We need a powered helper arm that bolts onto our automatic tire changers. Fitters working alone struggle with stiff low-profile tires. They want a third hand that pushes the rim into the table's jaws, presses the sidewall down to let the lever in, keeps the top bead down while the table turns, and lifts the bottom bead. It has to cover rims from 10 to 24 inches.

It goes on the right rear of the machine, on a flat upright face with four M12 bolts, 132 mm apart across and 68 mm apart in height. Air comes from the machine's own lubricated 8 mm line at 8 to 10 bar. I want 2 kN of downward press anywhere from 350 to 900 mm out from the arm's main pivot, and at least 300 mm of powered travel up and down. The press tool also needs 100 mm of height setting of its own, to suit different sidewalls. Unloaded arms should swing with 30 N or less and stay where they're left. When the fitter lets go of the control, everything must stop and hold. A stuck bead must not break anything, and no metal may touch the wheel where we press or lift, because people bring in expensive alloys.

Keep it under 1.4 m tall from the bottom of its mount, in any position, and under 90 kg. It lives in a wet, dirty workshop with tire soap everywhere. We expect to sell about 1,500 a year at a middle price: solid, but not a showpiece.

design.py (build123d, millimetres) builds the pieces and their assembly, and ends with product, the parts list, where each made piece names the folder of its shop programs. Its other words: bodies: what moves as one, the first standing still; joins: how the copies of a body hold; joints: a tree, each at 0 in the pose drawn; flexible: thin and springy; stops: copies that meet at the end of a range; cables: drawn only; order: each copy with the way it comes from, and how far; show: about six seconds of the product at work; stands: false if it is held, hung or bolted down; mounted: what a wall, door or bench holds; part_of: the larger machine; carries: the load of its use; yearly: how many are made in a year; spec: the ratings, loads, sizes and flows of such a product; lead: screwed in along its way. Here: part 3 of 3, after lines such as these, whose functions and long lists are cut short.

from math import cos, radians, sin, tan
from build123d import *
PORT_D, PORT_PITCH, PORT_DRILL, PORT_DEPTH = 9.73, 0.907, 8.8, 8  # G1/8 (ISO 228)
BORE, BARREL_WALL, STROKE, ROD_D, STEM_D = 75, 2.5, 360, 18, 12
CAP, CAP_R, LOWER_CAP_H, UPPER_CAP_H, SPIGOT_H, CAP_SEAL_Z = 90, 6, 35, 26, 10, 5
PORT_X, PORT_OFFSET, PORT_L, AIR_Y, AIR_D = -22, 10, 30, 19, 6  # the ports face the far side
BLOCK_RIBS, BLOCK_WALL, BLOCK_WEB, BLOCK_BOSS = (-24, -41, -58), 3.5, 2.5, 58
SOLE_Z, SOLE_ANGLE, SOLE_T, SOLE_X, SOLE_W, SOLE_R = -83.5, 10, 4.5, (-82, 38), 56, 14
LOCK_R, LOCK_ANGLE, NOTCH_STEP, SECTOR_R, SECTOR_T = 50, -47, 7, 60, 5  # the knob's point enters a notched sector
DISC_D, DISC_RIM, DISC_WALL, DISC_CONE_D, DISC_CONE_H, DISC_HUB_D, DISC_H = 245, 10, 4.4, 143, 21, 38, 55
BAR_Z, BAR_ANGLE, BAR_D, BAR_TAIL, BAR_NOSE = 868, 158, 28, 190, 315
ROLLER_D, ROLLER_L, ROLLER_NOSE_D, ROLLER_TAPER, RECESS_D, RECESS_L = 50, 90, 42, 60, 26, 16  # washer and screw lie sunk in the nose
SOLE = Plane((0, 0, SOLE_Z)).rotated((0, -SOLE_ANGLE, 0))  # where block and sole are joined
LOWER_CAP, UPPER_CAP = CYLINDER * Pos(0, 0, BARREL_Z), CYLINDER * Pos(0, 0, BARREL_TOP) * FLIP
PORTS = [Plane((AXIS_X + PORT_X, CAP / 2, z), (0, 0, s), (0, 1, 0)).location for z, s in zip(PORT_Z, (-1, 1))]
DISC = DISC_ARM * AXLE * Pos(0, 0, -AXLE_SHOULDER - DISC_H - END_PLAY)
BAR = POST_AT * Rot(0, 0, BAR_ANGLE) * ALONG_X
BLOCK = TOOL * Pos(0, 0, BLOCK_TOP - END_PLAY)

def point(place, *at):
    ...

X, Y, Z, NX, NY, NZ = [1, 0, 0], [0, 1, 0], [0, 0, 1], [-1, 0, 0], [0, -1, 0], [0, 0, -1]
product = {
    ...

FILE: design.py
    "show": [
        {"move": {"disc lock": 1440, "bar lock": 360}, "seconds": 0.5},
        {"move": {"swing": -50, "elbow": 20}, "seconds": 0.9},
        {"move": {"reach": 50, "disc swing": -2 * NOTCH_STEP, "spindle": -720}, "seconds": 0.7},
        {"move": {"disc lock": 0, "bar lock": 0, "lever": 15}, "seconds": 0.3},
        {"move": {"lift": -300}, "seconds": 1.4},
        {"move": {"lever": 0}, "seconds": 0.2},
        {"move": {"swing": -25, "elbow": 45, "swivel": 90, "roller": 720, "disc": 360}, "seconds": 1.2},
        {"move": {"lever": -15}, "seconds": 0.2},
        {"move": {"lift": 0}, "seconds": 1.2},
    ],
    # The tools' forces when the cylinder stalls, as drawn
    "carries": [{"on": ["Block sole-1"], "newtons": 2750, "way": Z, "at": point(BLOCK * SOLE.location, BLOCK_RIBS[1], 0, -SOLE_T)},
                {"on": ["Roller-1"], "newtons": 2800, "way": Z, "at": point(BAR, ROLLER_D / 2, 0, BAR_NOSE + ROLLER_L / 3)},
                {"on": ["Disc-1"], "newtons": 1000, "at": point(DISC, 0, 12 - DISC_D / 2, DISC_RIM)}],

    "spec": {"size": [None, None, 1210], "loads": [{"in": "Barrel-1", "bar": 10}], "mates": [["Lower cap-1", "G1/8"], ["Upper cap-1", "G1/8"]],
             "work": [{"drive": "lift", "by": "fluid", "out": "lift", "travel": STROKE, "newtons": 2000, "rated": 3330}],  # rod side at 8 bar; the guide's friction leaves 2350 at full reach
             "flows": [{"of": "air", "bar": 10, "in": point(port, 0, 0, -PORT_DEPTH), "out": point(at, PORT_X, side * AIR_Y, SPIGOT_H / 2), "bore": 4}
                       for port, at, side in zip(PORTS, (LOWER_CAP, UPPER_CAP), (1, -1))]},
}
